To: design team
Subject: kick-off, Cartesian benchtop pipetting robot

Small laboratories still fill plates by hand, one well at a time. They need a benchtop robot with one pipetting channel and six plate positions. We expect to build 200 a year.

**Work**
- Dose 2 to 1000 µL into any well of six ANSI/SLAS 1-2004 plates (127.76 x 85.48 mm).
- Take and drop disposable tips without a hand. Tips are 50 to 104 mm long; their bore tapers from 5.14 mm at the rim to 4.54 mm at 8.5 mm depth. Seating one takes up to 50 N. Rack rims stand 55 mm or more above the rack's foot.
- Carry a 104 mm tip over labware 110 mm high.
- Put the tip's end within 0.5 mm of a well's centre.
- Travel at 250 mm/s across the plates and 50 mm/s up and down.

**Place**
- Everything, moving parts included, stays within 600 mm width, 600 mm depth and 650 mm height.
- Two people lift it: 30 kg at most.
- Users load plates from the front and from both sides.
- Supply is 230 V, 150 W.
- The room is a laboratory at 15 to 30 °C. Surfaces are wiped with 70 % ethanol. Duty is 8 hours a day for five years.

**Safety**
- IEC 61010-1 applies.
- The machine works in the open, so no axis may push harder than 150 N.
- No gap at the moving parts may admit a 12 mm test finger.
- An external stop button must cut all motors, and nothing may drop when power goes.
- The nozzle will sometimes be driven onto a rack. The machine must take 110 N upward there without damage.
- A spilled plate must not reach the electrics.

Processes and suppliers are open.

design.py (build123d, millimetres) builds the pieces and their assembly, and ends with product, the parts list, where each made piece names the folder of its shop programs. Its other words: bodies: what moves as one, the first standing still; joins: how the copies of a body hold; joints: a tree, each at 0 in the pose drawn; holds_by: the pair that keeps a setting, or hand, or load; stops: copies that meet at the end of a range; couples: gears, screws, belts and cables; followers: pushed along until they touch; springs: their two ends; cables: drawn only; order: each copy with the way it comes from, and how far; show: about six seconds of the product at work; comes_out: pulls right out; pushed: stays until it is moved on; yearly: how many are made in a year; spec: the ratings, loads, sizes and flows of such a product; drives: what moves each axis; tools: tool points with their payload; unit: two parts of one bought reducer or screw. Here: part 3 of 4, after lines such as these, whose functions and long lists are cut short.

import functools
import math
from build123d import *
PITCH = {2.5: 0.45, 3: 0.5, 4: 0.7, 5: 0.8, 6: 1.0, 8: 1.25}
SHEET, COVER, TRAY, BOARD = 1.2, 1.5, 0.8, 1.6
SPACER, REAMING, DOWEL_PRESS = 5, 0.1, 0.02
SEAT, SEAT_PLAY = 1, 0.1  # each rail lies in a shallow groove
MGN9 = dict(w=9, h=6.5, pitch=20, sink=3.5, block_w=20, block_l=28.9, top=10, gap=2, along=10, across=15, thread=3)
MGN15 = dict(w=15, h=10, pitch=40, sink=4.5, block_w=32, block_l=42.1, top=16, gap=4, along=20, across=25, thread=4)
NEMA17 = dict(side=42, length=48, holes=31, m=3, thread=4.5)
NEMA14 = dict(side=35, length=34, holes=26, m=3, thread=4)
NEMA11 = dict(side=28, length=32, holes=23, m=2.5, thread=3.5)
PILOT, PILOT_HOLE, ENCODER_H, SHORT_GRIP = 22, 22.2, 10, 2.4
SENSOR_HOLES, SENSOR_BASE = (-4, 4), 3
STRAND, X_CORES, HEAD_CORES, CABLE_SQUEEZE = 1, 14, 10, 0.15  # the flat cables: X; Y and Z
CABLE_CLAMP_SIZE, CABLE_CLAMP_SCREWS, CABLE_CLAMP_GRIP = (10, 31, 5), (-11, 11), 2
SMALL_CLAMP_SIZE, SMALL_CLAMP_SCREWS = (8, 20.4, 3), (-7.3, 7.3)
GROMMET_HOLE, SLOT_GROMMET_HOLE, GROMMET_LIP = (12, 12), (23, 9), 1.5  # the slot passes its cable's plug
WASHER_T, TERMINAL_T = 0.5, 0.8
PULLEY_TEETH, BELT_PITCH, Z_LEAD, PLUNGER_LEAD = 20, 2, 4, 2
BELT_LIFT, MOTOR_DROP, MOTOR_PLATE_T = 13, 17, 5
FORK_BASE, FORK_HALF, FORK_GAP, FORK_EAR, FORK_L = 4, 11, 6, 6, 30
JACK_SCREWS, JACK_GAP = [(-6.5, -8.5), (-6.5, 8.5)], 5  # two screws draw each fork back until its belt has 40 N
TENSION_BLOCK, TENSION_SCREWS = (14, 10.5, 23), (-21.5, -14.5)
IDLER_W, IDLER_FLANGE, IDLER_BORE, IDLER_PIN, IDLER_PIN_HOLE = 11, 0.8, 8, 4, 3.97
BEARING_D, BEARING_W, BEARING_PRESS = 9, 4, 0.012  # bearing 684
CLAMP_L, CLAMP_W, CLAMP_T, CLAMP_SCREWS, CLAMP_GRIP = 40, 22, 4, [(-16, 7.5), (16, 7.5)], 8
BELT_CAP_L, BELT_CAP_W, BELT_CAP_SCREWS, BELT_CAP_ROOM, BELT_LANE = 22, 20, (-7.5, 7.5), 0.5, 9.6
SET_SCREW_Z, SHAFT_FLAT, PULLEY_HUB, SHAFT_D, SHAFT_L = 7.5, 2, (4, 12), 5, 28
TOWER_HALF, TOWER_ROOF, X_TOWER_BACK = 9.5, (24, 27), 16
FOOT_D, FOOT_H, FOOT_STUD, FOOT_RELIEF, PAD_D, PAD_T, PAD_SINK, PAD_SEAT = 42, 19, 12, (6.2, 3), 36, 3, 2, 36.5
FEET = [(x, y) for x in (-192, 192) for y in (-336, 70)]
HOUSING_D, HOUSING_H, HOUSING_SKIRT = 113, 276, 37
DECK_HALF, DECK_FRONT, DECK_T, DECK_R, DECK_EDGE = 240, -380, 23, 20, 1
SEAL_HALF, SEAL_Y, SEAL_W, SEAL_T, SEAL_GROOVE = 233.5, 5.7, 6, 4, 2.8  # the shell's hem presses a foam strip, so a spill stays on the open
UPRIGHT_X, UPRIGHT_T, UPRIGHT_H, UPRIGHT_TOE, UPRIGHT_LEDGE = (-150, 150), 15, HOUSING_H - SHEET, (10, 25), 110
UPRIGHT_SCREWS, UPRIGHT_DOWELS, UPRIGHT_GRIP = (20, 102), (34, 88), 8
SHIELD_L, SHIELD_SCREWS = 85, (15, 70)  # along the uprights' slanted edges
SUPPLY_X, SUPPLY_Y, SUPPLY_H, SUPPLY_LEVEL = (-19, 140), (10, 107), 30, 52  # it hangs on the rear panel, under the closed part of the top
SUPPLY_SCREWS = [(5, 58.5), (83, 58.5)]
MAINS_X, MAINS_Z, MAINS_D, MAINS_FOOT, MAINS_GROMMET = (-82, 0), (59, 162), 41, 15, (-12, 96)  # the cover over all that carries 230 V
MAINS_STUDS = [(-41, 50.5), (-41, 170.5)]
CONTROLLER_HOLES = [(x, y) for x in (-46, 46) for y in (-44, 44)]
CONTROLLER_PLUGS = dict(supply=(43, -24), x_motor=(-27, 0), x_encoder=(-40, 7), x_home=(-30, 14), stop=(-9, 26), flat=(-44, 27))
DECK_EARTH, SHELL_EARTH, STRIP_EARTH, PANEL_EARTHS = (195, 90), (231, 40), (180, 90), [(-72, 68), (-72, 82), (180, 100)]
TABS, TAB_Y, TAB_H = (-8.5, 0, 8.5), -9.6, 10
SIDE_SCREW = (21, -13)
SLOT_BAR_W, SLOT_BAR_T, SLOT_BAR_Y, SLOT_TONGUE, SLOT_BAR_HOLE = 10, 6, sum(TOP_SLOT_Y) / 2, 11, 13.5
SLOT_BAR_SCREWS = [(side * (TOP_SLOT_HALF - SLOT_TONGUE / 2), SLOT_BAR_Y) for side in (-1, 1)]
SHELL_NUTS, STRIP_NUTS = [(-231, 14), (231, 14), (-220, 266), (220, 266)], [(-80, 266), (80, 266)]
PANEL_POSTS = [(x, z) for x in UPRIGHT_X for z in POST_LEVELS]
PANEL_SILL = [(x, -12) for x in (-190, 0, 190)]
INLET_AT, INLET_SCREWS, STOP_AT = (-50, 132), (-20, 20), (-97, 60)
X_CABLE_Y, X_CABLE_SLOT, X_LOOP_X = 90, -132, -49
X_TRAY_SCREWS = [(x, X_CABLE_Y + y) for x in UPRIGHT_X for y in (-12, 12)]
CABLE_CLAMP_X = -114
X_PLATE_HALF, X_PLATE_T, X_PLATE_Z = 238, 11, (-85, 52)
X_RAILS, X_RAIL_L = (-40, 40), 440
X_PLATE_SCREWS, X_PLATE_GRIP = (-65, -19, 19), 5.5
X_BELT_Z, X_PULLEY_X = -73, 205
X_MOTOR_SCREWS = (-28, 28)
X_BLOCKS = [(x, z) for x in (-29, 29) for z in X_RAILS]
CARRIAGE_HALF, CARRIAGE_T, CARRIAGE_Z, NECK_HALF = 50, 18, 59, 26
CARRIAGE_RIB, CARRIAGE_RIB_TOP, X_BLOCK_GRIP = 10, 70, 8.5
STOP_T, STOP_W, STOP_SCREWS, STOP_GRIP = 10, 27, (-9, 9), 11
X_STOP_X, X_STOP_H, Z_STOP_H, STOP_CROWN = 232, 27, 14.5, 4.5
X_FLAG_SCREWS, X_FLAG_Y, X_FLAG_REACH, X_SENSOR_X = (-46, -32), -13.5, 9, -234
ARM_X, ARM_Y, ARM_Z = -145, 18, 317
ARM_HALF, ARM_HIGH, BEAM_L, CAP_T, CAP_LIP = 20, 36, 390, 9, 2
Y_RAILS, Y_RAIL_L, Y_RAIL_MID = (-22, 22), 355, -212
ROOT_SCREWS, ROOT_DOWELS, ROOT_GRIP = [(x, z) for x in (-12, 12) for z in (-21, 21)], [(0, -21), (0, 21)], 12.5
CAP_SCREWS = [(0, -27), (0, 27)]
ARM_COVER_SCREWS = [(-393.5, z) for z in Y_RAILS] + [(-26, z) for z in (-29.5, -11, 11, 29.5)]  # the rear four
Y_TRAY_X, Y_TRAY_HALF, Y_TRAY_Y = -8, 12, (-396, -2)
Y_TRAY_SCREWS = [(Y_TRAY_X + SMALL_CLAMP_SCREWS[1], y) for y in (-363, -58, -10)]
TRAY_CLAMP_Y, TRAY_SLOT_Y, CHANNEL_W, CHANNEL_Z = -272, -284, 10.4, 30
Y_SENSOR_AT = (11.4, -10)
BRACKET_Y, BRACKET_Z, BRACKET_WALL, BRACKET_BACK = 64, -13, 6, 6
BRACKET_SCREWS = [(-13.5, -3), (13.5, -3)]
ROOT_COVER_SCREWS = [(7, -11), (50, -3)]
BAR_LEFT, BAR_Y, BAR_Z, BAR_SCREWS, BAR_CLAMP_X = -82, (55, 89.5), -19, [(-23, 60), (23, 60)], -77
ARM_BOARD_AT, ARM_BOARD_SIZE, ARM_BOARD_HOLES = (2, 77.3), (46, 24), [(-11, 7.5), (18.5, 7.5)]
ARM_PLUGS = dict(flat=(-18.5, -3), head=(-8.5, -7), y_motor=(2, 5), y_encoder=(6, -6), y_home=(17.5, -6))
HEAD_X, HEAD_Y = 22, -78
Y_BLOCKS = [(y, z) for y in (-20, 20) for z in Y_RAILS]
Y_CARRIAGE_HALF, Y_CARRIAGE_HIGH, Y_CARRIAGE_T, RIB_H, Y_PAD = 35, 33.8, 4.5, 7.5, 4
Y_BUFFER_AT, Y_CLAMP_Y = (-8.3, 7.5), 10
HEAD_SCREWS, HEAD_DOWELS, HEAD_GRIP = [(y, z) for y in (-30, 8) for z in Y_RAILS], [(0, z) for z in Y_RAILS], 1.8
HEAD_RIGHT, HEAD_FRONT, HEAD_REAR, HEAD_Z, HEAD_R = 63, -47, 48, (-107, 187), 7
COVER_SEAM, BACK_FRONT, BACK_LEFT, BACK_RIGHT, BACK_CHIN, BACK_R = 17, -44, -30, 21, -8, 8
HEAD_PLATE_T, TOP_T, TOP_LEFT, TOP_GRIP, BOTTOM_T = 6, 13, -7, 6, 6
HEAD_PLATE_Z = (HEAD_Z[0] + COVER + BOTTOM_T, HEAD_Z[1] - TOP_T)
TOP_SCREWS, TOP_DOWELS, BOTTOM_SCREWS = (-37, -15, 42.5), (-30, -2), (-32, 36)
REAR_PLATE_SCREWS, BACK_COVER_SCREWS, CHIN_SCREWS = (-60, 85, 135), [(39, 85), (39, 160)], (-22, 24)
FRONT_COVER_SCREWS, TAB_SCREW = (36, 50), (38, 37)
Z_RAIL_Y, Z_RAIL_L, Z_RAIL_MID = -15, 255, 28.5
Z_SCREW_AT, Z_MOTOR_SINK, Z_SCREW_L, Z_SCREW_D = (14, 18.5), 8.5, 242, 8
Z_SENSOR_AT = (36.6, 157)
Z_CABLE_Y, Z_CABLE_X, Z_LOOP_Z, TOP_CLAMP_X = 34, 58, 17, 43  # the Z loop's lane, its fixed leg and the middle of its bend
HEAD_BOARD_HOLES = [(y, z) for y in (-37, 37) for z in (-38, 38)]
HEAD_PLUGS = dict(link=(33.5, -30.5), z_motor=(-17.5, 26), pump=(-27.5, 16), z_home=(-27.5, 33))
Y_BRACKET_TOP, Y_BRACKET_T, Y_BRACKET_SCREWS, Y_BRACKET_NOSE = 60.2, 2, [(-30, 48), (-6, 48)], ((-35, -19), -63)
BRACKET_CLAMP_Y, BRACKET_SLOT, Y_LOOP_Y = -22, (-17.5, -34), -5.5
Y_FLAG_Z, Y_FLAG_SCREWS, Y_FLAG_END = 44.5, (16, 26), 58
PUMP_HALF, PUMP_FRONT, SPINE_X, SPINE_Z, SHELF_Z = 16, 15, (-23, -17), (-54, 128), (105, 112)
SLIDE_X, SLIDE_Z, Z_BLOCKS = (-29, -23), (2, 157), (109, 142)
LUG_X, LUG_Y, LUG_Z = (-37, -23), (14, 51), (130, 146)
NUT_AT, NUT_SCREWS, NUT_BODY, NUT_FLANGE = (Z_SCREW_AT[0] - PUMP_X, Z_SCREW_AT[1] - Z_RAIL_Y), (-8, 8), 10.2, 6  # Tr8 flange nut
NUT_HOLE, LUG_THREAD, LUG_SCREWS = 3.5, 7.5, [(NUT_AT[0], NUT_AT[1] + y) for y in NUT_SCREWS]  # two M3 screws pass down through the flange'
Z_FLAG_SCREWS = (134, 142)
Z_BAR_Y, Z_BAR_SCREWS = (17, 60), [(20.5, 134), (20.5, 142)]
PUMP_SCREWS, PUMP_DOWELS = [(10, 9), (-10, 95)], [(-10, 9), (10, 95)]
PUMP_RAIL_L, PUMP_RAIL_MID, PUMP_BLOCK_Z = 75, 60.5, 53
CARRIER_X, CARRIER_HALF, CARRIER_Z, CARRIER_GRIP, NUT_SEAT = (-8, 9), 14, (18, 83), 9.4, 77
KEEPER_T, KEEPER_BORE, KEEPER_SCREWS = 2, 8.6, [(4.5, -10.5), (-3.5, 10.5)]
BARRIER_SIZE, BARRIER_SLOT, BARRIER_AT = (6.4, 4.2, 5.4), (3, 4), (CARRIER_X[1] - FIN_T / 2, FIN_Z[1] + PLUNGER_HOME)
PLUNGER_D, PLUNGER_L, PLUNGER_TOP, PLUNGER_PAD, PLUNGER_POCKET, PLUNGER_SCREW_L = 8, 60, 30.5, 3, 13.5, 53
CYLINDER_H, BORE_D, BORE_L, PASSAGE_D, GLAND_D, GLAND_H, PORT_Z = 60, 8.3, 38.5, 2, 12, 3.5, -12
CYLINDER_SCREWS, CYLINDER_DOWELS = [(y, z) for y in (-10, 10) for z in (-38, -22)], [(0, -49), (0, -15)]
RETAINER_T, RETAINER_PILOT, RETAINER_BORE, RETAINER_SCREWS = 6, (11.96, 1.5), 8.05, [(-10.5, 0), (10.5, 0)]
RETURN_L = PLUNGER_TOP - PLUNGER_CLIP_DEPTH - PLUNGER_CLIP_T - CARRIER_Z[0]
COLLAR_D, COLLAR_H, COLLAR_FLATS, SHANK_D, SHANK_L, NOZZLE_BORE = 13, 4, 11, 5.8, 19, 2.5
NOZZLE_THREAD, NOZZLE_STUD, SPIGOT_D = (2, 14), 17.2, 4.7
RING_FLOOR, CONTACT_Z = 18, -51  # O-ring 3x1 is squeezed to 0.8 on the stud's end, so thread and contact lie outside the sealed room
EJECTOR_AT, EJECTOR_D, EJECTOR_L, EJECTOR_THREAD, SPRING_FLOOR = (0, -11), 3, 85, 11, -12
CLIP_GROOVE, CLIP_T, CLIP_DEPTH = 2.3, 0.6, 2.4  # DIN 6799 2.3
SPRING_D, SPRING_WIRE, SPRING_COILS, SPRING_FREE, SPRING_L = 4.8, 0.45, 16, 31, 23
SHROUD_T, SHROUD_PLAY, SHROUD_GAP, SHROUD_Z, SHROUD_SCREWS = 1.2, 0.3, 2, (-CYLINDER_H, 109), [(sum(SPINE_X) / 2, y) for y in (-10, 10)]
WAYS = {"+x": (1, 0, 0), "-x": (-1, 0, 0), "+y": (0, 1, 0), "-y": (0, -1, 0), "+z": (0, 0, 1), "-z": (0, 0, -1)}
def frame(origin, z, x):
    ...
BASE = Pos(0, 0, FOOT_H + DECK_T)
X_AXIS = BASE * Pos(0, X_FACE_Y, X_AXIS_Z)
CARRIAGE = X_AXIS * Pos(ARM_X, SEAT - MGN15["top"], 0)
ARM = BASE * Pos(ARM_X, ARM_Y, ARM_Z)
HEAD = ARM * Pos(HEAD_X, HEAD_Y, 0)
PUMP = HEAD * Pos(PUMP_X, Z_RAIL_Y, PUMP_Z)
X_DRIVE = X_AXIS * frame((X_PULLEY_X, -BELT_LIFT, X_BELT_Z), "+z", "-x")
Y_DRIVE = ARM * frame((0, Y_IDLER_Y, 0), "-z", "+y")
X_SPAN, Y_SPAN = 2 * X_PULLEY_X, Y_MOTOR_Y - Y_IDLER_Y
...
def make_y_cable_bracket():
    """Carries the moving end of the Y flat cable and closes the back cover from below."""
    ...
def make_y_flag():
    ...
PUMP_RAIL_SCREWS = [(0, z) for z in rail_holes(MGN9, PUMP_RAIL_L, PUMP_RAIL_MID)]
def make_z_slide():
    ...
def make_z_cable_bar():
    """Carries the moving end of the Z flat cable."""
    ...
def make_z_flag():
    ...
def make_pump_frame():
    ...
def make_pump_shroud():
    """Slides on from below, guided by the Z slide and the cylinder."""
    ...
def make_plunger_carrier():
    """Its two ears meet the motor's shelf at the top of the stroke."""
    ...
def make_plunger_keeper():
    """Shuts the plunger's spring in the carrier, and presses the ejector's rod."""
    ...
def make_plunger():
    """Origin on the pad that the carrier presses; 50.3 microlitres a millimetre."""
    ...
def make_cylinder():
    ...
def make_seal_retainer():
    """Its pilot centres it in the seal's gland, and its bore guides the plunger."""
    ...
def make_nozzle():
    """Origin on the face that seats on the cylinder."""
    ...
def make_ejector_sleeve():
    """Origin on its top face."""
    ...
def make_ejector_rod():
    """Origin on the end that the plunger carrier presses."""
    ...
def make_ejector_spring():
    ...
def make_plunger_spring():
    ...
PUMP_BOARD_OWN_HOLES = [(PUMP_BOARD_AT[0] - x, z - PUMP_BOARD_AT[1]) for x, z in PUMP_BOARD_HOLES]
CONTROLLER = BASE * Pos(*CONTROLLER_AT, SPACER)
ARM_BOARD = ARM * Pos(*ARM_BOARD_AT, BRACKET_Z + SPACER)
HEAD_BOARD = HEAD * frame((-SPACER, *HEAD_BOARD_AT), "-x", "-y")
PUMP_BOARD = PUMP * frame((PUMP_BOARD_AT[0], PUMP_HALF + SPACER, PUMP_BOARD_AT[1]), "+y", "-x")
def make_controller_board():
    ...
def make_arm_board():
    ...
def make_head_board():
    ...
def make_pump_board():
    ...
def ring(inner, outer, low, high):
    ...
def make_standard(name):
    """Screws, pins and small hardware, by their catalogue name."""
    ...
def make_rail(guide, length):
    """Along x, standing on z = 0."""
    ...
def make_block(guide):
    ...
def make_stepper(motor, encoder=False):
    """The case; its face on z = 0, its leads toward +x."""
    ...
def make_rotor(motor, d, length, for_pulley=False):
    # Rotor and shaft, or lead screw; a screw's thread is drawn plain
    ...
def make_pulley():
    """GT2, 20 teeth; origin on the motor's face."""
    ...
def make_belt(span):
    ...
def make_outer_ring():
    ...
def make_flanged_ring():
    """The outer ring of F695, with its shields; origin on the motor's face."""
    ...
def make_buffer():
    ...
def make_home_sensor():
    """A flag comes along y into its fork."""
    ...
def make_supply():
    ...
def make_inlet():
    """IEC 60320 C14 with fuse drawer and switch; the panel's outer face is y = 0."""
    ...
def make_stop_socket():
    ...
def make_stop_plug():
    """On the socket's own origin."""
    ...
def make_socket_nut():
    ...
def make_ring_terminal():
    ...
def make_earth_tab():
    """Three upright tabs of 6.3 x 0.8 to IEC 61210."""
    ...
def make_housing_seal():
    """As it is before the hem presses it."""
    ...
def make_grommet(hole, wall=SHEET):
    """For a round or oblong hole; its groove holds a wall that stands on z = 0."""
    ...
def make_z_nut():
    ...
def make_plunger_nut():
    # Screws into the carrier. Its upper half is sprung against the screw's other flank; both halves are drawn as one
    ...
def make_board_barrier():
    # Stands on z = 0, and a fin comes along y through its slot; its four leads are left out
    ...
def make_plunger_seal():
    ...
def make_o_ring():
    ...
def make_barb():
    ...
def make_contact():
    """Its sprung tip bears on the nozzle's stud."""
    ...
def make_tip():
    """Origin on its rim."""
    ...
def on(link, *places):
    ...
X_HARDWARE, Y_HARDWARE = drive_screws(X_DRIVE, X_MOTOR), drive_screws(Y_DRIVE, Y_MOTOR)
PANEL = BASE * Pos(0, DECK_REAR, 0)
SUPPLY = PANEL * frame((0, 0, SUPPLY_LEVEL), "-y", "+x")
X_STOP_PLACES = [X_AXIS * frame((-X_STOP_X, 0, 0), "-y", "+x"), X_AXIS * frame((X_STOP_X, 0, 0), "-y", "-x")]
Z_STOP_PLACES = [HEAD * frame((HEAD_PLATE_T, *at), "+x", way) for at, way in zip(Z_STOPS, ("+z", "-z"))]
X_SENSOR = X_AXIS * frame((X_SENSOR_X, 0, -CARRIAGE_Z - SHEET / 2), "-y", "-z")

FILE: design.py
Y_SENSOR = ARM * frame((*Y_SENSOR_AT, ARM_HIGH), "+z", "-x")
Z_SENSOR = HEAD * frame((HEAD_PLATE_T, *Z_SENSOR_AT), "+x", "-y")
CABLE_CLAMP = BASE * Pos(CABLE_CLAMP_X, X_CABLE_Y, X_TRAY_TOP)
BAR_CLAMP = ARM * frame((BAR_CLAMP_X, BAR_CABLE_Y, BAR_Z), "-z", "+x")
TRAY_CLAMP = ARM * frame((Y_TRAY_X, TRAY_CLAMP_Y, Y_TRAY_TOP), "+z", "+y")
BRACKET_CLAMP = HEAD * frame((Y_CABLE_X, BRACKET_CLAMP_Y, Y_BRACKET_TOP - Y_BRACKET_T), "-z", "+y")
TOP_CLAMP = HEAD * frame((TOP_CLAMP_X, Z_CABLE_Y, HEAD_PLATE_Z[1]), "-z", "+x")
SLIDE_CLAMP = PUMP * frame((SPINE_X[1], *SLIDE_CLAMP_AT), "+x", "+z")
STOP_SOCKET = PANEL * face("+y", SHEET, [STOP_AT])[0]
# Earth points: the deck's tab, top strip, shell, the mains lead's own stud, the supply's stud, the bonding stud; each stud with the way that its terminal points.
# Each stud is pressed into bare steel, and a serrated washer cuts through the paint or anodising under its terminal.
EARTH_SEATS = on(BASE, face("+z", 0, [DECK_EARTH]), face("-z", HOUSING_H - SHEET, [STRIP_EARTH])) + on(PANEL, face("-y", -SHEET, [SHELL_EARTH]), face("-y", 0, PANEL_EARTHS))
EARTH_WAYS = (90, 180, 0, 0, 90)
EARTH_TAB = EARTH_SEATS[0] * Pos(0, 0, WASHER_T)
TERMINALS = [seat * Pos(0, 0, WASHER_T) * Rot(0, 0, way) for seat, way in zip(EARTH_SEATS[1:], EARTH_WAYS)]
EARTH_TOPS = [seat * Pos(0, 0, WASHER_T + TERMINAL_T) for seat in EARTH_SEATS]
SENSOR_SCREWS = face("+z", SENSOR_BASE, [(x, 0) for x in SENSOR_HOLES])
BELT_SCREWS, BELT_CAP_SEATS = face("+y", CLAMP_GRIP, CLAMP_SCREWS), face("+y", CLAMP_T, [(0, z) for z in BELT_CAP_SCREWS])
CLAMP_SEATS = face("+z", CABLE_CLAMP_GRIP, [(0, y) for y in CABLE_CLAMP_SCREWS])
SMALL_CLAMP_SEATS = face("+z", SMALL_CLAMP_SIZE[2], [(0, y) for y in SMALL_CLAMP_SCREWS])
POST_SCREWS = face("+z", STOP_GRIP, [(0, y) for y in STOP_SCREWS])
CLAMP_NUTS = [(CABLE_CLAMP_X, X_CABLE_Y + y) for y in CABLE_CLAMP_SCREWS]
INLET_NUTS = [(INLET_AT[0] + x, INLET_AT[1]) for x in INLET_SCREWS]
RAIL_GRIP = MGN9["h"] - MGN9["sink"]
EDGE = HEAD_PLATE_T / 2


def dowel_pairs(name, size, body, places):
    """Of each two places the first takes a dowel, and the second a diamond pin whose lands lie across the line between them."""
    diamonds = [Location(Plane(b.position, Plane(b).z_dir.cross(b.position - a.position), Plane(b).z_dir)) for a, b in zip(places[::2], places[1::2])]
    return {f"{name} dowel": (f"ISO2338 {size}", body, places[::2]), f"{name} diamond pin": (f"diamond {size} locating dowel pin, hardened and ground", body, diamonds)}


HARDWARE = {
    **dowel_pairs("Upright", "5x12", "base", on(BASE, face("+z", -6, [(x, y) for x in UPRIGHT_X for y in UPRIGHT_DOWELS]))),
    "Upright screw": ("ISO4762 M6x20", "base", on(BASE, face("-z", -UPRIGHT_GRIP, [(x, y) for x in UPRIGHT_X for y in UPRIGHT_SCREWS]))),
    **dowel_pairs("Rail plate", "5x12", "base", on(X_AXIS, face("-y", X_PLATE_T + 6, [(x, 0) for x in UPRIGHT_X]))),
    "Rail plate screw": ("ISO4762 M5x16", "base", on(X_AXIS, face("-y", X_PLATE_T - X_PLATE_GRIP, [(x, z) for x in UPRIGHT_X for z in X_PLATE_SCREWS]))),
    "Shield screw": ("ISO7380 M3x6", "base", on(BASE * SLOPE, face("+z", SHEET, [(x, y) for x in UPRIGHT_X for y in SHIELD_SCREWS]))),
    "X rail screw": ("ISO4762 M3x12", "base", on(X_AXIS, face("-y", SEAT - MGN15["h"] + MGN15["sink"], [(x, z) for z in X_RAILS for x in rail_holes(MGN15, X_RAIL_L)]))),
    "X motor screw": ("ISO7380 M3x6", "base", X_HARDWARE["motor"]),
    "X motor plate screw": ("ISO4762 M4x12", "base", on(X_AXIS, face("-z", X_BELT_Z - MOTOR_DROP, [(x - X_PULLEY_X, X_PLATE_T / 2) for x in X_MOTOR_SCREWS]))),
    "X set screw": ("ISO4026 M3x5", "x pulley", X_HARDWARE["grub"]),
    "X idler pin": ("ISO2338 4x22 h8", "base", X_HARDWARE["pin"]),
    "X fork washer": ("ISO7089 M3", "base", X_HARDWARE["washer"]),
    "X fork screw": ("ISO4762 M3x10", "base", X_HARDWARE["fork"]),
    "Tension block screw": ("ISO4762 M3x16", "base", on(X_DRIVE, face("+y", TENSION_BLOCK[1] - BELT_LIFT, [(x, 0) for x in TENSION_SCREWS]))),

    "X jack screw": ("ISO4762 M3x30", "base", on(X_DRIVE, face("-x", -FORK_EAR - JACK_GAP - TENSION_BLOCK[0], JACK_SCREWS))),
    "X stop screw": ("ISO4762 M3x16", "base", [p for place in X_STOP_PLACES for p in on(place, POST_SCREWS)]),
    "X sensor screw": ("ISO4762 M3x8", "base", on(X_SENSOR, SENSOR_SCREWS)),
    "Supply screw": ("ISO7380 M3x4", "base", on(SUPPLY, face("-z", -SHEET, SUPPLY_SCREWS))),
    "Controller spacer": ("spacer 3.2x5 brass", "base", on(CONTROLLER, face("+z", -SPACER, CONTROLLER_HOLES))),
    "Controller screw": ("ISO4762 M3x12", "base", on(CONTROLLER, face("+z", BOARD, CONTROLLER_HOLES))),
    "Earth washer": ("DIN6798 M4 serrated lock washer", "base", EARTH_SEATS),
    "Earth screw": ("ISO7380 M4x8", "base", EARTH_TOPS[:1]),
    "Earth stud": ("STUD M4x10", "base", [seat * Pos(0, 0, -SHEET) for seat in EARTH_SEATS[1:]]),
    "Earth nut": ("ISO4032 M4", "base", EARTH_TOPS[1:]),
    "Clamp clinch nut": ("CLINCH M3", "base", on(BASE, face("-z", HOUSING_H - SHEET, CLAMP_NUTS))),
    "Strip clinch nut": ("CLINCH M3", "base", on(PANEL, face("-y", -SHEET, STRIP_NUTS))),
    "Shell clinch nut": ("CLINCH M3", "base", on(PANEL, face("-y", -SHEET, SHELL_NUTS))),
    "Inlet clinch nut": ("CLINCH M3", "base", on(PANEL, face("-y", 0, INLET_NUTS))),
    "Inlet screw": ("ISO4762 M3x8", "base", on(PANEL, face("+y", SHEET + 3, INLET_NUTS))),
    "Mains cover stud": ("STUD M4x10", "base", on(PANEL, face("-y", SHEET, MAINS_STUDS))),
    "Mains cover nut": ("ISO4032 M4", "base", on(PANEL, face("-y", -SHEET, MAINS_STUDS))),
    "Right shell screw": ("ISO7380 M3x6", "base", on(BASE, face("+x", DECK_HALF + SHEET, [SIDE_SCREW]))),
    "Left shell screw": ("ISO7380 M3x6", "base", on(BASE, face("-x", -DECK_HALF - SHEET, [SIDE_SCREW]))),
    "Slot bar screw": ("ISO7380 M3x6", "base", on(BASE, face("+z", HOUSING_H, SLOT_BAR_SCREWS))),
    "Rear panel screw": ("ISO7380 M3x6", "base", on(PANEL, face("+y", SHEET, SHELL_NUTS + STRIP_NUTS + PANEL_POSTS + PANEL_SILL))),
    "X tray screw": ("ISO7380 M3x8", "base", on(BASE, face("+z", X_TRAY_TOP, X_TRAY_SCREWS))),
    "Cable clamp screw": ("ISO4762 M3x8", "base", on(CABLE_CLAMP, CLAMP_SEATS)),
    "X block screw": ("ISO4762 M3x12", "arm", on(CARRIAGE, face("-y", -X_BLOCK_GRIP, block_holes(MGN15, X_BLOCKS)))),
    "X clamp screw": ("ISO4762 M3x12", "arm", on(X_CLAMP, BELT_SCREWS)),
    "X belt cap screw": ("ISO4762 M3x8", "arm", on(X_CLAMP, BELT_CAP_SEATS)),
    "X flag screw": ("ISO7380 M3x6", "arm", on(CARRIAGE, face("-z", -CARRIAGE_Z - SHEET, [(x, X_FLAG_Y) for x in X_FLAG_SCREWS]))),
    **dowel_pairs("Arm", "5x12", "arm", on(ARM, face("+y", -6, ROOT_DOWELS))),
    "Arm screw": ("ISO4762 M5x25", "arm", on(ARM, face("+y", ROOT_GRIP, ROOT_SCREWS))),
    "Y rail screw": ("ISO4762 M3x8", "arm", on(ARM, face("+x", Y_SEAT + RAIL_GRIP, [(y, z) for z in Y_RAILS for y in rail_holes(MGN9, Y_RAIL_L, Y_RAIL_MID)]))),
    "Y motor screw": ("ISO7380 M3x6", "arm", Y_HARDWARE["motor"]),
    "Y bracket screw": ("ISO4762 M4x12", "arm", on(ARM, face("+y", CARRIAGE_T + BRACKET_BACK, BRACKET_SCREWS))),
    "Y set screw": ("ISO4026 M3x5", "y pulley", Y_HARDWARE["grub"]),
    "Y idler pin": ("ISO2338 4x22 h8", "arm", Y_HARDWARE["pin"]),
    "Y fork washer": ("ISO7089 M3", "arm", Y_HARDWARE["washer"]),
    "Y fork screw": ("ISO4762 M3x10", "arm", Y_HARDWARE["fork"]),
    "Y jack screw": ("ISO4762 M3x22", "arm", on(ARM, face("-y", -BEAM_L, JACK_SCREWS))),
    "Y sensor screw": ("ISO4762 M3x8", "arm", on(Y_SENSOR, SENSOR_SCREWS)),
    "End cap screw": ("ISO4762 M4x10", "arm", on(ARM, face("-y", -BEAM_L - 3, CAP_SCREWS))),
    "Arm cover screw": ("ISO7380 M2.5x5", "arm", on(ARM, face("+x", ARM_HALF, ARM_COVER_SCREWS))),
    "Y tray screw": ("ISO7380 M2.5x5", "arm", on(ARM, face("+z", Y_TRAY_TOP, Y_TRAY_SCREWS))),
    "Tray clamp screw": ("ISO7380 M2.5x8", "arm", on(TRAY_CLAMP, SMALL_CLAMP_SEATS)),
    "Cable bar screw": ("ISO4762 M3x12", "arm", on(ARM, face("-z", BAR_Z, BAR_SCREWS))),
    "Bar clamp screw": ("ISO4762 M3x8", "arm", on(BAR_CLAMP, CLAMP_SEATS)),
    "Arm board spacer": ("spacer 3.2x5 brass", "arm", on(ARM_BOARD, face("+z", -SPACER, ARM_BOARD_HOLES))),
    "Arm board screw": ("ISO4762 M3x12", "arm", on(ARM_BOARD, face("+z", BOARD, ARM_BOARD_HOLES))),
    "Root cover screw": ("ISO7380 M3x6", "arm", on(ARM, face("+x", NECK_HALF + SHEET, ROOT_COVER_SCREWS))),
    "Root lid screw": ("ISO7380 M3x6", "arm", on(ARM, face("-x", -NECK_HALF - SHEET, ROOT_COVER_SCREWS))),
    "Y block screw": ("ISO7380 M3x5", "head", on(HEAD, face("+x", Y_BLOCK_TOP + SHORT_GRIP, block_holes(MGN9, Y_BLOCKS)))),
    "Y clamp screw": ("ISO4762 M3x12", "head", on(Y_CLAMP, BELT_SCREWS)),
    "Y belt cap screw": ("ISO4762 M3x8", "head", on(Y_CLAMP, BELT_CAP_SEATS)),
    **dowel_pairs("Head", "3x10", "head", on(HEAD, face("+x", -5, HEAD_DOWELS))),
    "Head screw": ("ISO4762 M4x8", "head", on(HEAD, face("+x", HEAD_GRIP, HEAD_SCREWS))),
    "Z rail screw": ("ISO4762 M3x8", "head", on(HEAD, face("+x", HEAD_PLATE_T - SEAT + RAIL_GRIP, Z_RAIL_SCREWS))),
    "Z stop screw": ("ISO4762 M3x16", "head", [p for place in Z_STOP_PLACES for p in on(place, POST_SCREWS)]),
    "Z sensor screw": ("ISO4762 M3x8", "head", on(Z_SENSOR, SENSOR_SCREWS)),
    "Z motor screw": ("ISO10642 M3x8", "head", on(HEAD, face("-z", HEAD_PLATE_Z[1], square(NEMA14["holes"], Z_SCREW_AT)))),
    **dowel_pairs("Top plate", "3x10", "head", on(HEAD, face("+z", HEAD_PLATE_Z[1] - 5, [(EDGE, y) for y in TOP_DOWELS]))),
    "Top plate screw": ("ISO4762 M3x12", "head", on(HEAD, face("+z", HEAD_PLATE_Z[1] + TOP_GRIP, [(EDGE, y) for y in TOP_SCREWS]))),
    "Top clamp screw": ("ISO7380 M2.5x8", "head", on(TOP_CLAMP, SMALL_CLAMP_SEATS)),
    "Bottom plate screw": ("ISO4762 M3x8", "head", on(HEAD, face("-z", HEAD_PLATE_Z[0] - 2.5, [(EDGE, y) for y in BOTTOM_SCREWS]))),
    "Head board spacer": ("spacer 3.2x5 brass", "head", on(HEAD_BOARD, face("+z", -SPACER, HEAD_BOARD_HOLES))),
    "Head board screw": ("ISO4762 M3x12", "head", on(HEAD_BOARD, face("+z", BOARD, HEAD_BOARD_HOLES))),
    "Cable bracket screw": ("ISO7380 M3x6", "head", on(HEAD, face("-x", -Y_BRACKET_T, Y_BRACKET_SCREWS))),
    "Bracket clinch nut": ("CLINCH M2.5", "head", on(HEAD, face("+z", Y_BRACKET_TOP, BRACKET_NUTS))),
    "Bracket clamp screw": ("ISO7380 M2.5x8", "head", on(BRACKET_CLAMP, SMALL_CLAMP_SEATS)),
    "Y flag screw": ("ISO7380 M3x6", "head", on(HEAD, face("-x", -SHEET, [(y, Y_FLAG_Z) for y in Y_FLAG_SCREWS]))),
    "Head clinch nut": ("CLINCH M3", "head", on(HEAD, face("+x", BACK_LEFT + 2 * COVER, BACK_COVER_SCREWS))),
    "Rear plate screw": ("ISO7380 M3x6", "head", on(HEAD, face("+y", HEAD_REAR, [(EDGE, z) for z in REAR_PLATE_SCREWS]))),
    "Back cover screw": ("ISO7380 M3x6", "head", on(HEAD, face("-x", BACK_LEFT, BACK_COVER_SCREWS))),
    "Chin screw": ("ISO7380 M3x6", "head", on(HEAD, face("-x", BACK_CHIN, [(y, HEAD_PLATE_Z[0] - BOTTOM_T / 2) for y in CHIN_SCREWS]))),
    "Front cover screw": ("ISO7380 M3x6", "head", on(HEAD, face("+y", HEAD_REAR, [(x, HEAD_PLATE_Z[1] + TOP_T / 2) for x in FRONT_COVER_SCREWS]))),
    "Tab screw": ("ISO7380 M3x6", "head", on(HEAD, face("-z", HEAD_Z[0], [TAB_SCREW]))),
    "Z block screw": ("ISO4762 M3x5", "z slide", on(PUMP, face("+x", SLIDE_X[0] + SHORT_GRIP, swapped(block_holes(MGN9, [(z, 0) for z in Z_BLOCKS]))))),
    "Z nut screw": ("ISO4762 M3x12", "z slide", on(PUMP, face("+z", LUG_Z[1] + NUT_FLANGE, LUG_SCREWS))),
    "Z flag screw": ("ISO7380 M2.5x5", "z slide", on(PUMP, face("+y", LUG_Y[1] + SHEET, [(NUT_AT[0], z) for z in Z_FLAG_SCREWS]))),
    "Z bar screw": ("ISO4762 M3x12", "z slide", on(PUMP, face("+x", SPINE_X[1], Z_BAR_SCREWS))),
    "Slide clamp screw": ("ISO7380 M2.5x8", "z slide", on(SLIDE_CLAMP, SMALL_CLAMP_SEATS)),
    **dowel_pairs("Pump", "3x10", "z slide", on(PUMP, face("+x", SLIDE_X[1] - 5, PUMP_DOWELS))),
    "Pump screw": ("ISO4762 M4x12", "z slide", on(PUMP, face("+x", SPINE_X[1], PUMP_SCREWS))),
    "Pump motor screw": ("ISO4762 M2.5x10", "z slide", on(PUMP, face("-z", SHELF_Z[0], square(NEMA11["holes"])))),
    "Pump rail screw": ("ISO4762 M3x8", "z slide", on(PUMP, face("+x", SPINE_X[1] - SEAT + RAIL_GRIP, PUMP_RAIL_SCREWS))),
    "Cylinder insert": ("INSERT M3x6", "z slide", on(PUMP, face("-x", SPINE_X[1], CYLINDER_SCREWS))),
    "Retainer insert": ("INSERT M3x6", "z slide", on(PUMP, face("+z", 0, RETAINER_SCREWS))),
    **dowel_pairs("Cylinder", "3x10", "z slide", on(PUMP, face("+x", SPINE_X[1] - 5, CYLINDER_DOWELS))),
    "Cylinder screw": ("ISO4762 M3x12", "z slide", on(PUMP, face("-x", SPINE_X[0], CYLINDER_SCREWS))),
    "Retainer screw": ("ISO7380 M3x12", "z slide", on(PUMP, face("+z", RETAINER_T, RETAINER_SCREWS))),
    "Pump board spacer": ("spacer 3.2x5 brass", "z slide", on(PUMP_BOARD, face("+z", -SPACER, PUMP_BOARD_OWN_HOLES))),
    "Pump board screw": ("ISO4762 M3x12", "z slide", on(PUMP_BOARD, face("+z", BOARD, PUMP_BOARD_OWN_HOLES))),
    "Shroud screw": ("ISO7380 M3x12", "z slide", on(PUMP, face("-z", SHROUD_Z[0], SHROUD_SCREWS))),
    "Carrier screw": ("ISO4762 M3x12", "plunger", on(PUMP, face("+x", CARRIER_X[0] + CARRIER_GRIP, swapped(block_holes(MGN9, [(PUMP_BLOCK_Z, 0)]))))),
    "Keeper screw": ("ISO7380 M2.5x6", "plunger", on(PUMP, face("-z", CARRIER_Z[0] - KEEPER_T, KEEPER_SCREWS))),
    "Plunger clip": ("DIN6799 6", "piston", [PUMP * Pos(0, 0, CARRIER_Z[0] + RETURN_L)]),
    "Ejector clip": ("DIN6799 2.3", "ejector", [PUMP * frame((*EJECTOR_AT, SPRING_FLOOR + SPRING_L), "+z", "+y")]),
    "Ejector nut": ("ISO4035 M3", "ejector", on(PUMP, face("+z", -CYLINDER_H - COLLAR_H, [EJECTOR_AT]))),
}


def hardware(name):
    size, _, places = HARDWARE[name]
    return [place * make_standard(size) for place in places]


if __name__ == "__main__":
    foot, pad, upright, x_stop, z_stop = make_foot(), ring(0, PAD_D, -PAD_T, 0), make_upright(), make_x_stop(), make_z_stop()
    fork, wheel, clamp, cap, pulley = make_idler_fork(), make_idler_wheel(), make_belt_clamp(), make_belt_cap(), make_pulley()
    motor, rotor = make_stepper(NEMA17, encoder=True), make_rotor(NEMA17, SHAFT_D, SHAFT_L, for_pulley=True)
    inner_ring, outer_ring, shim = ring(IDLER_PIN, 5.6, 0, BEARING_W), make_outer_ring(), ring(IDLER_PIN + 0.1, 5.6, 0, FORK_GAP - IDLER_W / 2)
    x_rail, y_rail, x_block, small_block = make_rail(MGN15, X_RAIL_L), make_rail(MGN9, Y_RAIL_L), make_block(MGN15), make_block(MGN9)
    buffer, sensor, terminal, wide_clamp, small_clamp = make_buffer(), make_home_sensor(), make_ring_terminal(), make_cable_clamp(), make_small_cable_clamp()
    end_inner_ring, end_outer_ring = ring(SHAFT_D, 7, TOWER_ROOF[0], TOWER_ROOF[0] + BEARING_W), make_flanged_ring()
    bearings = [drive * Pos(0, 0, z) for drive in (X_DRIVE, Y_DRIVE) for z in (-IDLER_W / 2, IDLER_W / 2 - BEARING_W)]
    assembly = Compound(children=[
        BASE * make_deck(),  # Deck-1
        *[BASE * Pos(x, y, -DECK_T) * foot for x, y in FEET],  # Foot
        *[Pos(x, y, PAD_T) * pad for x, y in FEET],  # Foot pad
        *[BASE * Pos(x, 0, 0) * upright for x in UPRIGHT_X],  # Upright
        BASE * SLOPE * make_drip_shield(),  # Drip shield-1
        BASE * Pos(0, SEAL_Y, -SEAL_GROOVE) * make_housing_seal(),  # Housing seal-1
        BASE * make_housing_shell(),  # Housing shell-1
        BASE * Pos(0, SLOT_BAR_Y, HOUSING_H) * make_slot_bar(),  # Slot bar-1
        BASE * make_top_strip(),  # Top strip-1
        BASE * Pos(X_CABLE_SLOT, X_CABLE_Y, HOUSING_H - SHEET) * Rot(0, 0, 90) * make_grommet(SLOT_GROMMET_HOLE),  # Slot grommet-1
        PANEL * make_rear_panel(),  # Rear panel-1
        BASE * Pos(0, X_CABLE_Y, HOUSING_H) * make_x_cable_tray(),  # X cable tray-1
        *[place * wide_clamp for place in (CABLE_CLAMP, BAR_CLAMP)],  # Cable clamp
        *[place * small_clamp for place in (TRAY_CLAMP, BRACKET_CLAMP, TOP_CLAMP, SLIDE_CLAMP)],  # Small cable clamp
        SUPPLY * make_supply(),  # Power supply-1
        PANEL * make_mains_cover(),  # Mains cover-1
        PANEL * face("+x", MAINS_X[0], [MAINS_GROMMET])[0] * make_grommet(GROMMET_HOLE),  # Grommet-1
        CONTROLLER * make_controller_board(),  # Controller board-1
        PANEL * Pos(INLET_AT[0], SHEET, INLET_AT[1]) * make_inlet(),  # Mains inlet-1
        STOP_SOCKET * make_stop_socket(),  # Stop socket-1
        STOP_SOCKET * make_stop_plug(),  # Stop plug-1
        PANEL * face("-y", 0, [STOP_AT])[0] * make_socket_nut(),  # Socket nut-1
        *[place * terminal for place in TERMINALS],  # Earth terminal
        EARTH_TAB * make_earth_tab(),  # Earth tab-1
        X_AXIS * make_x_rail_plate(),  # X rail plate-1
        *[X_AXIS * frame((0, SEAT, z), "-y", "+x") * x_rail for z in X_RAILS],  # X rail
        *[X_AXIS * frame((ARM_X + x, SEAT, z), "-y", "+x") * x_block for x, z in X_BLOCKS],  # X block
        X_MOTOR * Rot(0, 0, 180) * make_x_motor_plate(),  # X motor plate-1
        X_MOTOR * Rot(0, 0, 180) * motor,  # X motor-1
        X_MOTOR * rotor,  # X motor rotor-1
        Y_MOTOR * motor,  # Y motor-1
        Y_MOTOR * rotor,  # Y motor rotor-1
        *[place * pulley for place in (X_MOTOR, Y_MOTOR)],  # Drive pulley
        *[place * end_inner_ring for place in (X_MOTOR, Y_MOTOR)],  # End bearing inner ring
        *[place * end_outer_ring for place in (X_MOTOR, Y_MOTOR)],  # End bearing outer ring
        *[place * fork for place in (X_DRIVE, Y_DRIVE)],  # Idler fork
        X_DRIVE * make_x_tension_block(),  # X tension block-1
        *[place * wheel for place in (X_DRIVE, Y_DRIVE)],  # Idler wheel
        *[place * inner_ring for place in bearings],  # Bearing inner ring
        *[place * outer_ring for place in bearings],  # Bearing outer ring
        *[drive * Pos(0, 0, z) * shim for drive in (X_DRIVE, Y_DRIVE) for z in (-FORK_GAP, IDLER_W / 2)],  # Idler shim
        *[drive * ring(IDLER_PIN + 0.1, 5.6, *both(IDLER_W / 2 - BEARING_W)) for drive in (X_DRIVE, Y_DRIVE)],  # Bearing spacer
        X_DRIVE * make_belt(X_SPAN),  # X belt-1
        Y_DRIVE * make_belt(Y_SPAN),  # Y belt-1
        *[place * clamp for place in (X_CLAMP, Y_CLAMP)],  # Belt clamp
        *[place * cap for place in (X_CLAMP, Y_CLAMP)],  # Belt cap
        *[place * x_stop for place in X_STOP_PLACES],  # X stop
        *[place * face("+x", STOP_T / 2, [(0, X_STOP_H - STOP_CROWN)])[0] * buffer for place in X_STOP_PLACES],  # X buffer
        X_SENSOR * sensor,  # X home sensor-1
        CARRIAGE * make_x_carriage(),  # X carriage-1
        CARRIAGE * Pos(0, 0, -CARRIAGE_Z - SHEET) * make_x_flag(),  # X flag-1
        ARM * make_arm_beam(),  # Arm beam-1
        ARM * Pos(0, -BEAM_L, 0) * make_arm_end_cap(),  # Arm end cap-1
        ARM * make_arm_cover(),  # Arm cover-1
        ARM * Pos(Y_TRAY_X, 0, ARM_HIGH) * make_y_cable_tray(),  # Y cable tray-1
        ARM * make_y_motor_bracket(),  # Y motor bracket-1
        ARM * make_x_cable_bar(),  # X cable bar-1
        ARM * make_root_cover(),  # Root cover-1
        ARM * make_root_lid(),  # Root lid-1
        ARM_BOARD * make_arm_board(),  # Arm board-1
        Y_SENSOR * sensor,  # Y home sensor-1
        *[ARM * frame((Y_SEAT, Y_RAIL_MID, z), "+x", "+y") * y_rail for z in Y_RAILS],  # Y rail
        *[ARM * frame((Y_SEAT, HEAD_Y + y, z), "+x", "+y") * small_block for y, z in Y_BLOCKS],  # Y block
        HEAD * make_y_carriage(),  # Y carriage-1
        *[place * buffer for place in on(HEAD, face("-y", -Y_CARRIAGE_HALF, [Y_BUFFER_AT]), face("+y", Y_CARRIAGE_HALF, [Y_BUFFER_AT]))],  # Y buffer
        HEAD * make_head_plate(),  # Head plate-1
        HEAD * make_top_plate(),  # Top plate-1
        HEAD * make_bottom_plate(),  # Bottom plate-1
        HEAD * make_front_cover(),  # Front cover-1
        HEAD * make_back_cover(),  # Back cover-1
        HEAD * make_head_rear_plate(),  # Head rear plate-1
        HEAD * make_y_cable_bracket(),  # Y cable bracket-1
        HEAD * Pos(0, 0, Y_FLAG_Z) * make_y_flag(),  # Y flag-1
        HEAD_BOARD * make_head_board(),  # Head board-1
        HEAD * frame((HEAD_PLATE_T - SEAT, Z_RAIL_Y, Z_RAIL_MID), "+x", "+z") * make_rail(MGN9, Z_RAIL_L),  # Z rail-1
        *[PUMP * frame((SLIDE_X[0] - MGN9["top"], 0, z), "+x", "+z") * small_block for z in Z_BLOCKS],  # Z block
        *[place * z_stop for place in Z_STOP_PLACES],  # Z stop
        *[place * face("+x", STOP_T / 2, [(0, Z_STOP_H - STOP_CROWN)])[0] * buffer for place in Z_STOP_PLACES],  # Z buffer
        Z_SENSOR * sensor,  # Z home sensor-1
        Z_MOTOR * make_stepper(NEMA14),  # Z motor-1
        Z_MOTOR * make_rotor(NEMA14, Z_SCREW_D, Z_SCREW_L),  # Z lead screw-1
        PUMP * Pos(*NUT_AT, LUG_Z[1]) * make_z_nut(),  # Z nut-1
        PUMP * make_z_slide(),  # Z slide-1
        PUMP * make_z_cable_bar(),  # Z cable bar-1
        PUMP * Pos(NUT_AT[0], LUG_Y[1], LUG_Z[0]) * make_z_flag(),  # Z flag-1
        PUMP * make_pump_frame(),  # Pump frame-1
        PUMP_MOTOR * make_stepper(NEMA11),  # Plunger motor-1
        PUMP_MOTOR * make_rotor(NEMA11, 5, PLUNGER_SCREW_L),  # Plunger lead screw-1
        PUMP * Pos(0, 0, NUT_SEAT) * make_plunger_nut(),  # Plunger nut-1
        PUMP * frame((SPINE_X[1] - SEAT, 0, PUMP_RAIL_MID), "+x", "+z") * make_rail(MGN9, PUMP_RAIL_L),  # Plunger rail-1
        PUMP * frame((SPINE_X[1] - SEAT, 0, PUMP_BLOCK_Z), "+x", "+z") * small_block,  # Plunger block-1
        PUMP * make_plunger_carrier(),  # Plunger carrier-1
        PUMP * Pos(0, 0, CARRIER_Z[0] - KEEPER_T) * make_plunger_keeper(),  # Plunger keeper-1
        PUMP * Pos(0, 0, PLUNGER_TOP) * make_plunger(),  # Plunger-1
        PUMP * Pos(0, 0, CARRIER_Z[0]) * make_plunger_spring(),  # Plunger spring-1
        PUMP * make_cylinder(),  # Cylinder-1
        PUMP * Pos(0, 0, -GLAND_H - RETAINER_PILOT[1]) * make_plunger_seal(),  # Plunger seal-1
        PUMP * make_seal_retainer(),  # Seal retainer-1

        PUMP * Pos(0, 0, (NOZZLE_STUD + RING_FLOOR) / 2 - CYLINDER_H) * make_o_ring(),  # Nozzle O-ring-1
        PUMP * Pos(0, 0, -CYLINDER_H) * make_nozzle(),  # Nozzle-1
        PUMP * face("+y", PUMP_HALF, [(0, PORT_Z)])[0] * make_barb(),  # Pressure barb-1
        PUMP * face("+y", PUMP_HALF, [(0, CONTACT_Z)])[0] * make_contact(),  # Nozzle contact-1
        PUMP * Pos(*EJECTOR_AT, SPRING_FLOOR + SPRING_L + CLIP_T + CLIP_DEPTH) * make_ejector_rod(),  # Ejector rod-1
        PUMP * Pos(*EJECTOR_AT, SPRING_FLOOR) * make_ejector_spring(),  # Ejector spring-1
        PUMP * Pos(0, 0, -CYLINDER_H - COLLAR_H) * make_ejector_sleeve(),  # Ejector sleeve-1
        PUMP_BOARD * make_pump_board(),  # Pump board-1
        PUMP * face("-y", PUMP_HALF + SPACER, [BARRIER_AT])[0] * make_board_barrier(),  # Plunger home sensor-1
        PUMP * make_pump_shroud(),  # Pump shroud-1
        PUMP * Pos(0, 0, NOZZLE_SHOULDER) * make_tip(),  # Pipette tip-1
        *hardware("Upright dowel"),  # Upright dowel
        *hardware("Upright diamond pin"),  # Upright diamond pin
        *hardware("Upright screw"),  # Upright screw
        *hardware("Rail plate dowel"),  # Rail plate dowel
        *hardware("Rail plate diamond pin"),  # Rail plate diamond pin
        *hardware("Rail plate screw"),  # Rail plate screw
        *hardware("Shield screw"),  # Shield screw
        *hardware("X rail screw"),  # X rail screw
        *hardware("X motor screw"),  # X motor screw
        *hardware("X motor plate screw"),  # X motor plate screw
        *hardware("X set screw"),  # X set screw
        *hardware("X idler pin"),  # X idler pin
        *hardware("X fork washer"),  # X fork washer
        *hardware("X fork screw"),  # X fork screw
        *hardware("Tension block screw"),  # Tension block screw
        *hardware("X jack screw"),  # X jack screw
        *hardware("X stop screw"),  # X stop screw
        *hardware("X sensor screw"),  # X sensor screw
        *hardware("Supply screw"),  # Supply screw
        *hardware("Controller spacer"),  # Controller spacer
        *hardware("Controller screw"),  # Controller screw
        *hardware("Earth washer"),  # Earth washer
        *hardware("Earth screw"),  # Earth screw
        *hardware("Earth stud"),  # Earth stud
        *hardware("Earth nut"),  # Earth nut
        *hardware("Clamp clinch nut"),  # Clamp clinch nut
        *hardware("Strip clinch nut"),  # Strip clinch nut
        *hardware("Shell clinch nut"),  # Shell clinch nut
        *hardware("Inlet clinch nut"),  # Inlet clinch nut
        *hardware("Inlet screw"),  # Inlet screw
        *hardware("Mains cover stud"),  # Mains cover stud
        *hardware("Mains cover nut"),  # Mains cover nut
        *hardware("Right shell screw"),  # Right shell screw
        *hardware("Left shell screw"),  # Left shell screw
        *hardware("Slot bar screw"),  # Slot bar screw
        *hardware("Rear panel screw"),  # Rear panel screw
        *hardware("X tray screw"),  # X tray screw
        *hardware("Cable clamp screw"),  # Cable clamp screw
        *hardware("X block screw"),  # X block screw
        *hardware("X clamp screw"),  # X clamp screw
        *hardware("X belt cap screw"),  # X belt cap screw
        *hardware("X flag screw"),  # X flag screw
        *hardware("Arm dowel"),  # Arm dowel
        *hardware("Arm diamond pin"),  # Arm diamond pin
        *hardware("Arm screw"),  # Arm screw
        *hardware("Y rail screw"),  # Y rail screw
        *hardware("Y motor screw"),  # Y motor screw
        *hardware("Y bracket screw"),  # Y bracket screw
        *hardware("Y set screw"),  # Y set screw
        *hardware("Y idler pin"),  # Y idler pin
        *hardware("Y fork washer"),  # Y fork washer
        *hardware("Y fork screw"),  # Y fork screw
        *hardware("Y jack screw"),  # Y jack screw
        *hardware("Y sensor screw"),  # Y sensor screw
        *hardware("End cap screw"),  # End cap screw
        *hardware("Arm cover screw"),  # Arm cover screw
        *hardware("Y tray screw"),  # Y tray screw
        *hardware("Tray clamp screw"),  # Tray clamp screw
        *hardware("Cable bar screw"),  # Cable bar screw
        *hardware("Bar clamp screw"),  # Bar clamp screw
        *hardware("Arm board spacer"),  # Arm board spacer
        *hardware("Arm board screw"),  # Arm board screw
        *hardware("Root cover screw"),  # Root cover screw
        *hardware("Root lid screw"),  # Root lid screw
        *hardware("Y block screw"),  # Y block screw
        *hardware("Y clamp screw"),  # Y clamp screw
        *hardware("Y belt cap screw"),  # Y belt cap screw
        *hardware("Head dowel"),  # Head dowel
        *hardware("Head diamond pin"),  # Head diamond pin
        *hardware("Head screw"),  # Head screw
        *hardware("Z rail screw"),  # Z rail screw
        *hardware("Z stop screw"),  # Z stop screw
        *hardware("Z sensor screw"),  # Z sensor screw
        *hardware("Z motor screw"),  # Z motor screw
        *hardware("Top plate dowel"),  # Top plate dowel
        *hardware("Top plate diamond pin"),  # Top plate diamond pin
        *hardware("Top plate screw"),  # Top plate screw
        *hardware("Top clamp screw"),  # Top clamp screw
        *hardware("Bottom plate screw"),  # Bottom plate screw
        *hardware("Head board spacer"),  # Head board spacer
        *hardware("Head board screw"),  # Head board screw
        *hardware("Cable bracket screw"),  # Cable bracket screw
        *hardware("Bracket clinch nut"),  # Bracket clinch nut
        *hardware("Bracket clamp screw"),  # Bracket clamp screw
        *hardware("Y flag screw"),  # Y flag screw
        *hardware("Head clinch nut"),  # Head clinch nut
        *hardware("Rear plate screw"),  # Rear plate screw
        *hardware("Back cover screw"),  # Back cover screw
        *hardware("Chin screw"),  # Chin screw
        *hardware("Front cover screw"),  # Front cover screw
        *hardware("Tab screw"),  # Tab screw
        *hardware("Z block screw"),  # Z block screw
        *hardware("Z nut screw"),  # Z nut screw
        *hardware("Z flag screw"),  # Z flag screw
        *hardware("Z bar screw"),  # Z bar screw
        *hardware("Slide clamp screw"),  # Slide clamp screw
        *hardware("Pump dowel"),  # Pump dowel
        *hardware("Pump diamond pin"),  # Pump diamond pin
        *hardware("Pump screw"),  # Pump screw
        *hardware("Pump motor screw"),  # Pump motor screw
        *hardware("Pump rail screw"),  # Pump rail screw
        *hardware("Cylinder insert"),  # Cylinder insert
        *hardware("Retainer insert"),  # Retainer insert
        *hardware("Cylinder dowel"),  # Cylinder dowel
        *hardware("Cylinder diamond pin"),  # Cylinder diamond pin
        *hardware("Cylinder screw"),  # Cylinder screw
        *hardware("Retainer screw"),  # Retainer screw
        *hardware("Pump board spacer"),  # Pump board spacer
        *hardware("Pump board screw"),  # Pump board screw
        *hardware("Shroud screw"),  # Shroud screw
        *hardware("Carrier screw"),  # Carrier screw
        *hardware("Keeper screw"),  # Keeper screw
        *hardware("Plunger clip"),  # Plunger clip
        *hardware("Ejector clip"),  # Ejector clip
        *hardware("Ejector nut"),  # Ejector nut
    ])


# ---------------------------------------------------------------- the product
def point(place, *offset):
    return [round(v, 3) for v in (place * Pos(*offset) if offset else place).position]


def heading(place, way):
    """A way of that place's own axes, or any vector, in the product's frame."""
    return [round(v, 4) for v in ((place * Pos(*WAYS.get(way, way))).position - place.position).normalized()]


def copies(*names):
    """A piece's name stands for all of its fasteners, or for its first copy; (name, numbers...) for those copies."""
    return [f"{n[0]}-{k}" for n in ((n, *range(1, len(HARDWARE[n][2]) + 1 if n in HARDWARE else 2)) if isinstance(n, str) else n for n in names) for k in n[1:]]


def every(name, count):
    return (name, *range(1, count + 1))


def carried(body, *names):
    return copies(*names, *(name for name, (_, carrier, _) in HARDWARE.items() if carrier == body))


def put(names, way=None, travel=30):
    step = {"put": [names] if isinstance(names, str) and names[0] == "@" else copies(*(names if isinstance(names, list) else [names]))}
    return step | ({"from": list(WAYS.get(way, way)) if isinstance(way, str) else way, "travel": travel} if way else {})


def fasten(*names):
    return [put(name, heading(HARDWARE[name][2][0], "+z"), 25) for name in names]


def bench(name, steps, way, travel):
    return [{"group": name, "steps": steps}, put("@" + name, way, travel)]


def idler(axis, k, drive):
    rings = lambda n: [("Bearing inner ring", n), ("Bearing outer ring", n)]
    wheel = [put(("Idler wheel", k)), put(rings(2 * k - 1), heading(drive, "-z"), 8), put(("Bearing spacer", k), heading(drive, "+z"), 10), put(rings(2 * k), heading(drive, "+z"), 8)]
    return [*bench(axis + " idler", [put(("Idler fork", k)), *bench(axis + " idler wheel", wheel, heading(drive, "+y"), 20), put(("Idler shim", 2 * k - 1, 2 * k), heading(drive, "+y"), 12),
                                     *fasten(axis + " idler pin")], heading(drive, "+y"), 35), *fasten(axis + " fork washer", axis + " fork screw")]


def belt_ends(axis, k, clamp):
    """The belt's ends are laid in the clamp, which the carriage already holds, and capped; the jack screws then tension it, and the fork's screws are tightened."""
    return [{"put": copies(axis + " belt"), "in_place": "threaded"}, put(("Belt cap", k), heading(clamp, "+y"), 25), *fasten(axis + " belt cap screw", axis + " jack screw")]


def belt_motor(axis, k, place, mount):
    way = heading(place, "+z")
    tower = [put(mount), put([("End bearing inner ring", k), ("End bearing outer ring", k)], way, 10)]
    return [put([axis + " motor", axis + " motor rotor"]), put(("Drive pulley", k), way, 30), *fasten(axis + " set screw"), *bench(axis + " motor mount", tower, way, 45), *fasten(axis + " motor screw")]


def earth_point(k):
    """Stud, serrated washer, terminal and nut of earth point k; the deck's has a tab and a screw."""
    way = heading(EARTH_SEATS[k - 1], "+z")
    if k == 1:
        return [put(("Earth washer", k), way, 12), put("Earth tab", way, 12), *fasten("Earth screw")]
    return [put(("Earth stud", k - 1), heading(EARTH_SEATS[k - 1], "-z"), 12), *(put(copy, way, 12) for copy in (("Earth washer", k), ("Earth terminal", k - 1), ("Earth nut", k - 1)))]


def made(folder, material, finish, **more):
    return {"folder": folder, "material": material, "finish": finish, **more}


def thread(d, start, end, male=False, pitch=None):
    return {"male": male, "d": d, "pitch": pitch or PITCH[d], "from": list(start), "to": list(end)}


def tapped_down(d, points, top, depth):
    return [thread(d, (*p, top), (*p, top - depth)) for p in points]


def bought(name, finish, grams, material="steel", threads=()):
    return {"bought": name, "finish": finish, "material": material, "grams": grams} | ({"threads": list(threads)} if threads else {})


def block_of(guide, name, grams):
    return bought(name, "steel", grams, threads=tapped_down(3, block_holes(guide, [(0, 0)]), guide["top"], guide["thread"]))


def case_of(motor, name, finish, grams):
    return bought(name, finish, grams, threads=tapped_down(motor["m"], square(motor["holes"]), 0, motor["thread"]))


PLATE, BENT, STEEL, ACETAL = "aluminium 6061-T6", "aluminium 5052-H32", "steel DC01", "acetal (POM)"
WHITE, SILVER, BLACK = "#f4f4f5 paint", "aluminium", "black plastic"
BELT_MOTOR = "NEMA 17 stepper motor 42x48, 0.55 N m, 2 A, shaft 5x28 with a short flat, with 1000-line encoder"
END_BEARING = "flanged ball bearing F695-2Z, 5x13x4"
Z_UNIT = "NEMA 14 stepper motor 35x34, 0.18 N m, 1 A, with lead screw Tr8x4 and flange nut"
PLUNGER_UNIT = "NEMA 11 stepper motor 28x32, 0.06 N m, 0.7 A, with lead screw Tr5x2 and anti-backlash nut, preload 15 N, M8x1"
BUFFER = bought("polyurethane buffer 7x6 with M3 stud", "black rubber", 0.6, "rubber", [thread(3, (0, 0, 0), (0, 0, -5), True)])
SENSOR = bought("slotted light barrier 5 mm, home switch, 5 V 15 mA", BLACK, 2, "PBT-GF30")
DARK_SCREWS = ("Y rail screw", "End cap screw", "Arm cover screw", "Right shell screw", "Left shell screw", "Cable clamp screw", "Bar clamp screw", "Tray clamp screw", "Bracket clamp screw")
SCREW_FINISHES = dict.fromkeys(DARK_SCREWS, "blackened steel") | dict.fromkeys(("X tray screw", "Slot bar screw"), "zinc steel")
UNLISTED = {"spacer": {"finish": "brass", "material": "brass", "grams": 0.9}, "diamond": {"finish": "steel", "material": "steel"}, "DIN6798": {"finish": "zinc steel", "material": "steel"},
            "ISO2338": {"finish": "steel", "material": "steel"}}
LOCKED_SCREWS = [name for name in HARDWARE if name.endswith(("motor screw", "set screw", "block screw", "fork screw", "flag screw", "belt cap screw", "jack screw"))]
LOCKED_SCREWS += ["X clamp screw", "Y clamp screw", "Head screw", "Pump screw", "Z nut screw", "Carrier screw", "Keeper screw", "Cylinder screw", "Z bar screw"]
BELT_RATIO = 360 / (PULLEY_TEETH * BELT_PITCH)
UP = [0, 0, 1]


def cable(d, finish, *legs, radii=None):
    """Each leg is a body, a frame and corners in that frame; the corners are rounded to three diameters, or each to its radius."""
    path = [(body, Vector(point(place, *corner))) for body, place, *corners in legs for corner in corners]
    ways = [(b - a).normalized() for (_, a), (_, b) in zip(path, path[1:])]
    through = [(*path[0], ways[0])]
    for (body, corner), before, after, radius in zip(path[1:], ways, ways[1:], radii or [3.1 * d] * len(ways)):
        reach = radius * math.tan(math.radians(before.get_angle(after) / 2))
        through += [(body, corner - before * reach, before), (body, corner + after * reach, after)]
    through.append((*path[-1], ways[-1]))
    through = [b for a, b in zip([None, *through], through) if not a or (a[1] - b[1]).length > 0.01]
    return {"d": d, "finish": finish, "through": [[body, [round(v, 2) for v in at], [round(v, 4) for v in way]] for body, at, way in through]}


def plugged(body, board, at, rise, u=0, v=0):
    """The leg that comes down into an upright socket of a board; u, v: from the socket's middle to the pin."""
    return body, board, *[(at[0] + u, at[1] + v, w) for w in (rise, BOARD + 6)]


def supply_terminal(k, reach=10, height=12):
    """The leg that comes from the left into the supply's terminal k, counted from below: +V +V -V -V earth N L."""
    return "base", SUPPLY, *[(SUPPLY_X[0] + 2 - u, 30 + 9.5 * k, height) for u in (reach, 0)]


def lug(k, reach=8):
    """The leg that comes into the barrel of earth terminal k."""
    return "base", TERMINALS[k - 1], (15 + reach, 0, 2), (15, 0, 2)


def on_tab(k, rise):
    """The leg that comes down on tab k of the deck, where its locking receptacle is pushed on; receptacles and plugs are left out"""
    return "base", EARTH_TAB, *[(TABS[k], TAB_Y, w) for w in (rise, TAB_H)]


def backward(leg):
    return *leg[:2], *leg[:1:-1]


def flat_cable(core, cores):
    return [core((k - (cores - 1) / 2) * STRAND) for k in range(cores)]


def x_core(shift):
    # The loop's bend rolls at half of X, between 47 behind the fixed clamp and 10 ahead of the moving one; here it rides on the moving end
    (u, v), y, lane = CONTROLLER_PLUGS["flat"], X_CABLE_Y + shift, BAR_CABLE_Y + shift
    low, under, over = X_TRAY_TOP + STRAND / 2, BAR_Z - STRAND / 2, BRACKET_Z + STRAND / 2
    radius, crest, end, (front, rear) = (ARM_Z + under - low) / 2, low + 1, BAR_LEFT - (over - under) / 2 - 0.5, around(CABLE_CLAMP_X, CABLE_CLAMP_SIZE[0])
    socket = plugged("arm", ARM_BOARD, ARM_PLUGS["flat"], 11.5, v=shift)
    riser = ARM_BOARD_AT[0] + ARM_PLUGS["flat"][0] - 7
    return cable(STRAND, JACKET, ("base", CONTROLLER, (u, v + shift, BOARD + 6)), ("base", BASE, (X_CABLE_SLOT, y, crest), (X_CABLE_SLOT + 6.5, y, crest), (front - 1.5, y, low), (rear, y, low)),
                 ("arm", BASE, (X_LOOP_X + radius, y, low), (X_LOOP_X + radius, y, ARM_Z + under)), ("arm", ARM, (end, lane, under), (end, lane, over), (riser, lane, over)),
                 ("arm", ARM_BOARD, (ARM_PLUGS["flat"][0] - 7, ARM_PLUGS["flat"][1] + shift, 11.5)), socket, radii=[FOLD, *[radius] * 5, *[FOLD] * 5])


def y_core(shift):
    # The loop's bend rolls at half of Y, between 50 behind the fixed clamp and 10 behind the moving one; here it stays
    x, low, high = Y_TRAY_X + shift, Y_TRAY_TOP + STRAND / 2, Y_BRACKET_TOP - Y_BRACKET_T - STRAND / 2
    radius, under, over, behind = (high - low) / 2, low - 2 * FOLD, MOTOR_DROP + NEMA17["length"] + ENCODER_H + 0.9, ARM_BOARD_AT[1] + ARM_PLUGS["head"][1]
    bend, fold, turn = HEAD_Y + Y_LOOP_Y + radius, TRAY_SLOT_Y - 1, BRACKET_SLOT[1] + shift
    return cable(STRAND, JACKET, backward(plugged("arm", ARM_BOARD, ARM_PLUGS["head"], 25, u=shift)),
                 ("arm", ARM, (x, behind, over), (x, 13, over), (x, 13, under), (x, fold, under), (x, fold, low), (x, bend, low), (x, bend, high)),
                 ("head", HEAD, (Y_CABLE_X + shift, BRACKET_CLAMP_Y, high), (Y_CABLE_X + shift, turn, high), (BRACKET_SLOT[0], turn, high), (BRACKET_SLOT[0], turn, 66)),
                 plugged("head", HEAD_BOARD, HEAD_PLUGS["link"], 12.5, u=-shift), radii=[*[FOLD] * 6, radius, radius, *[FOLD] * 5])
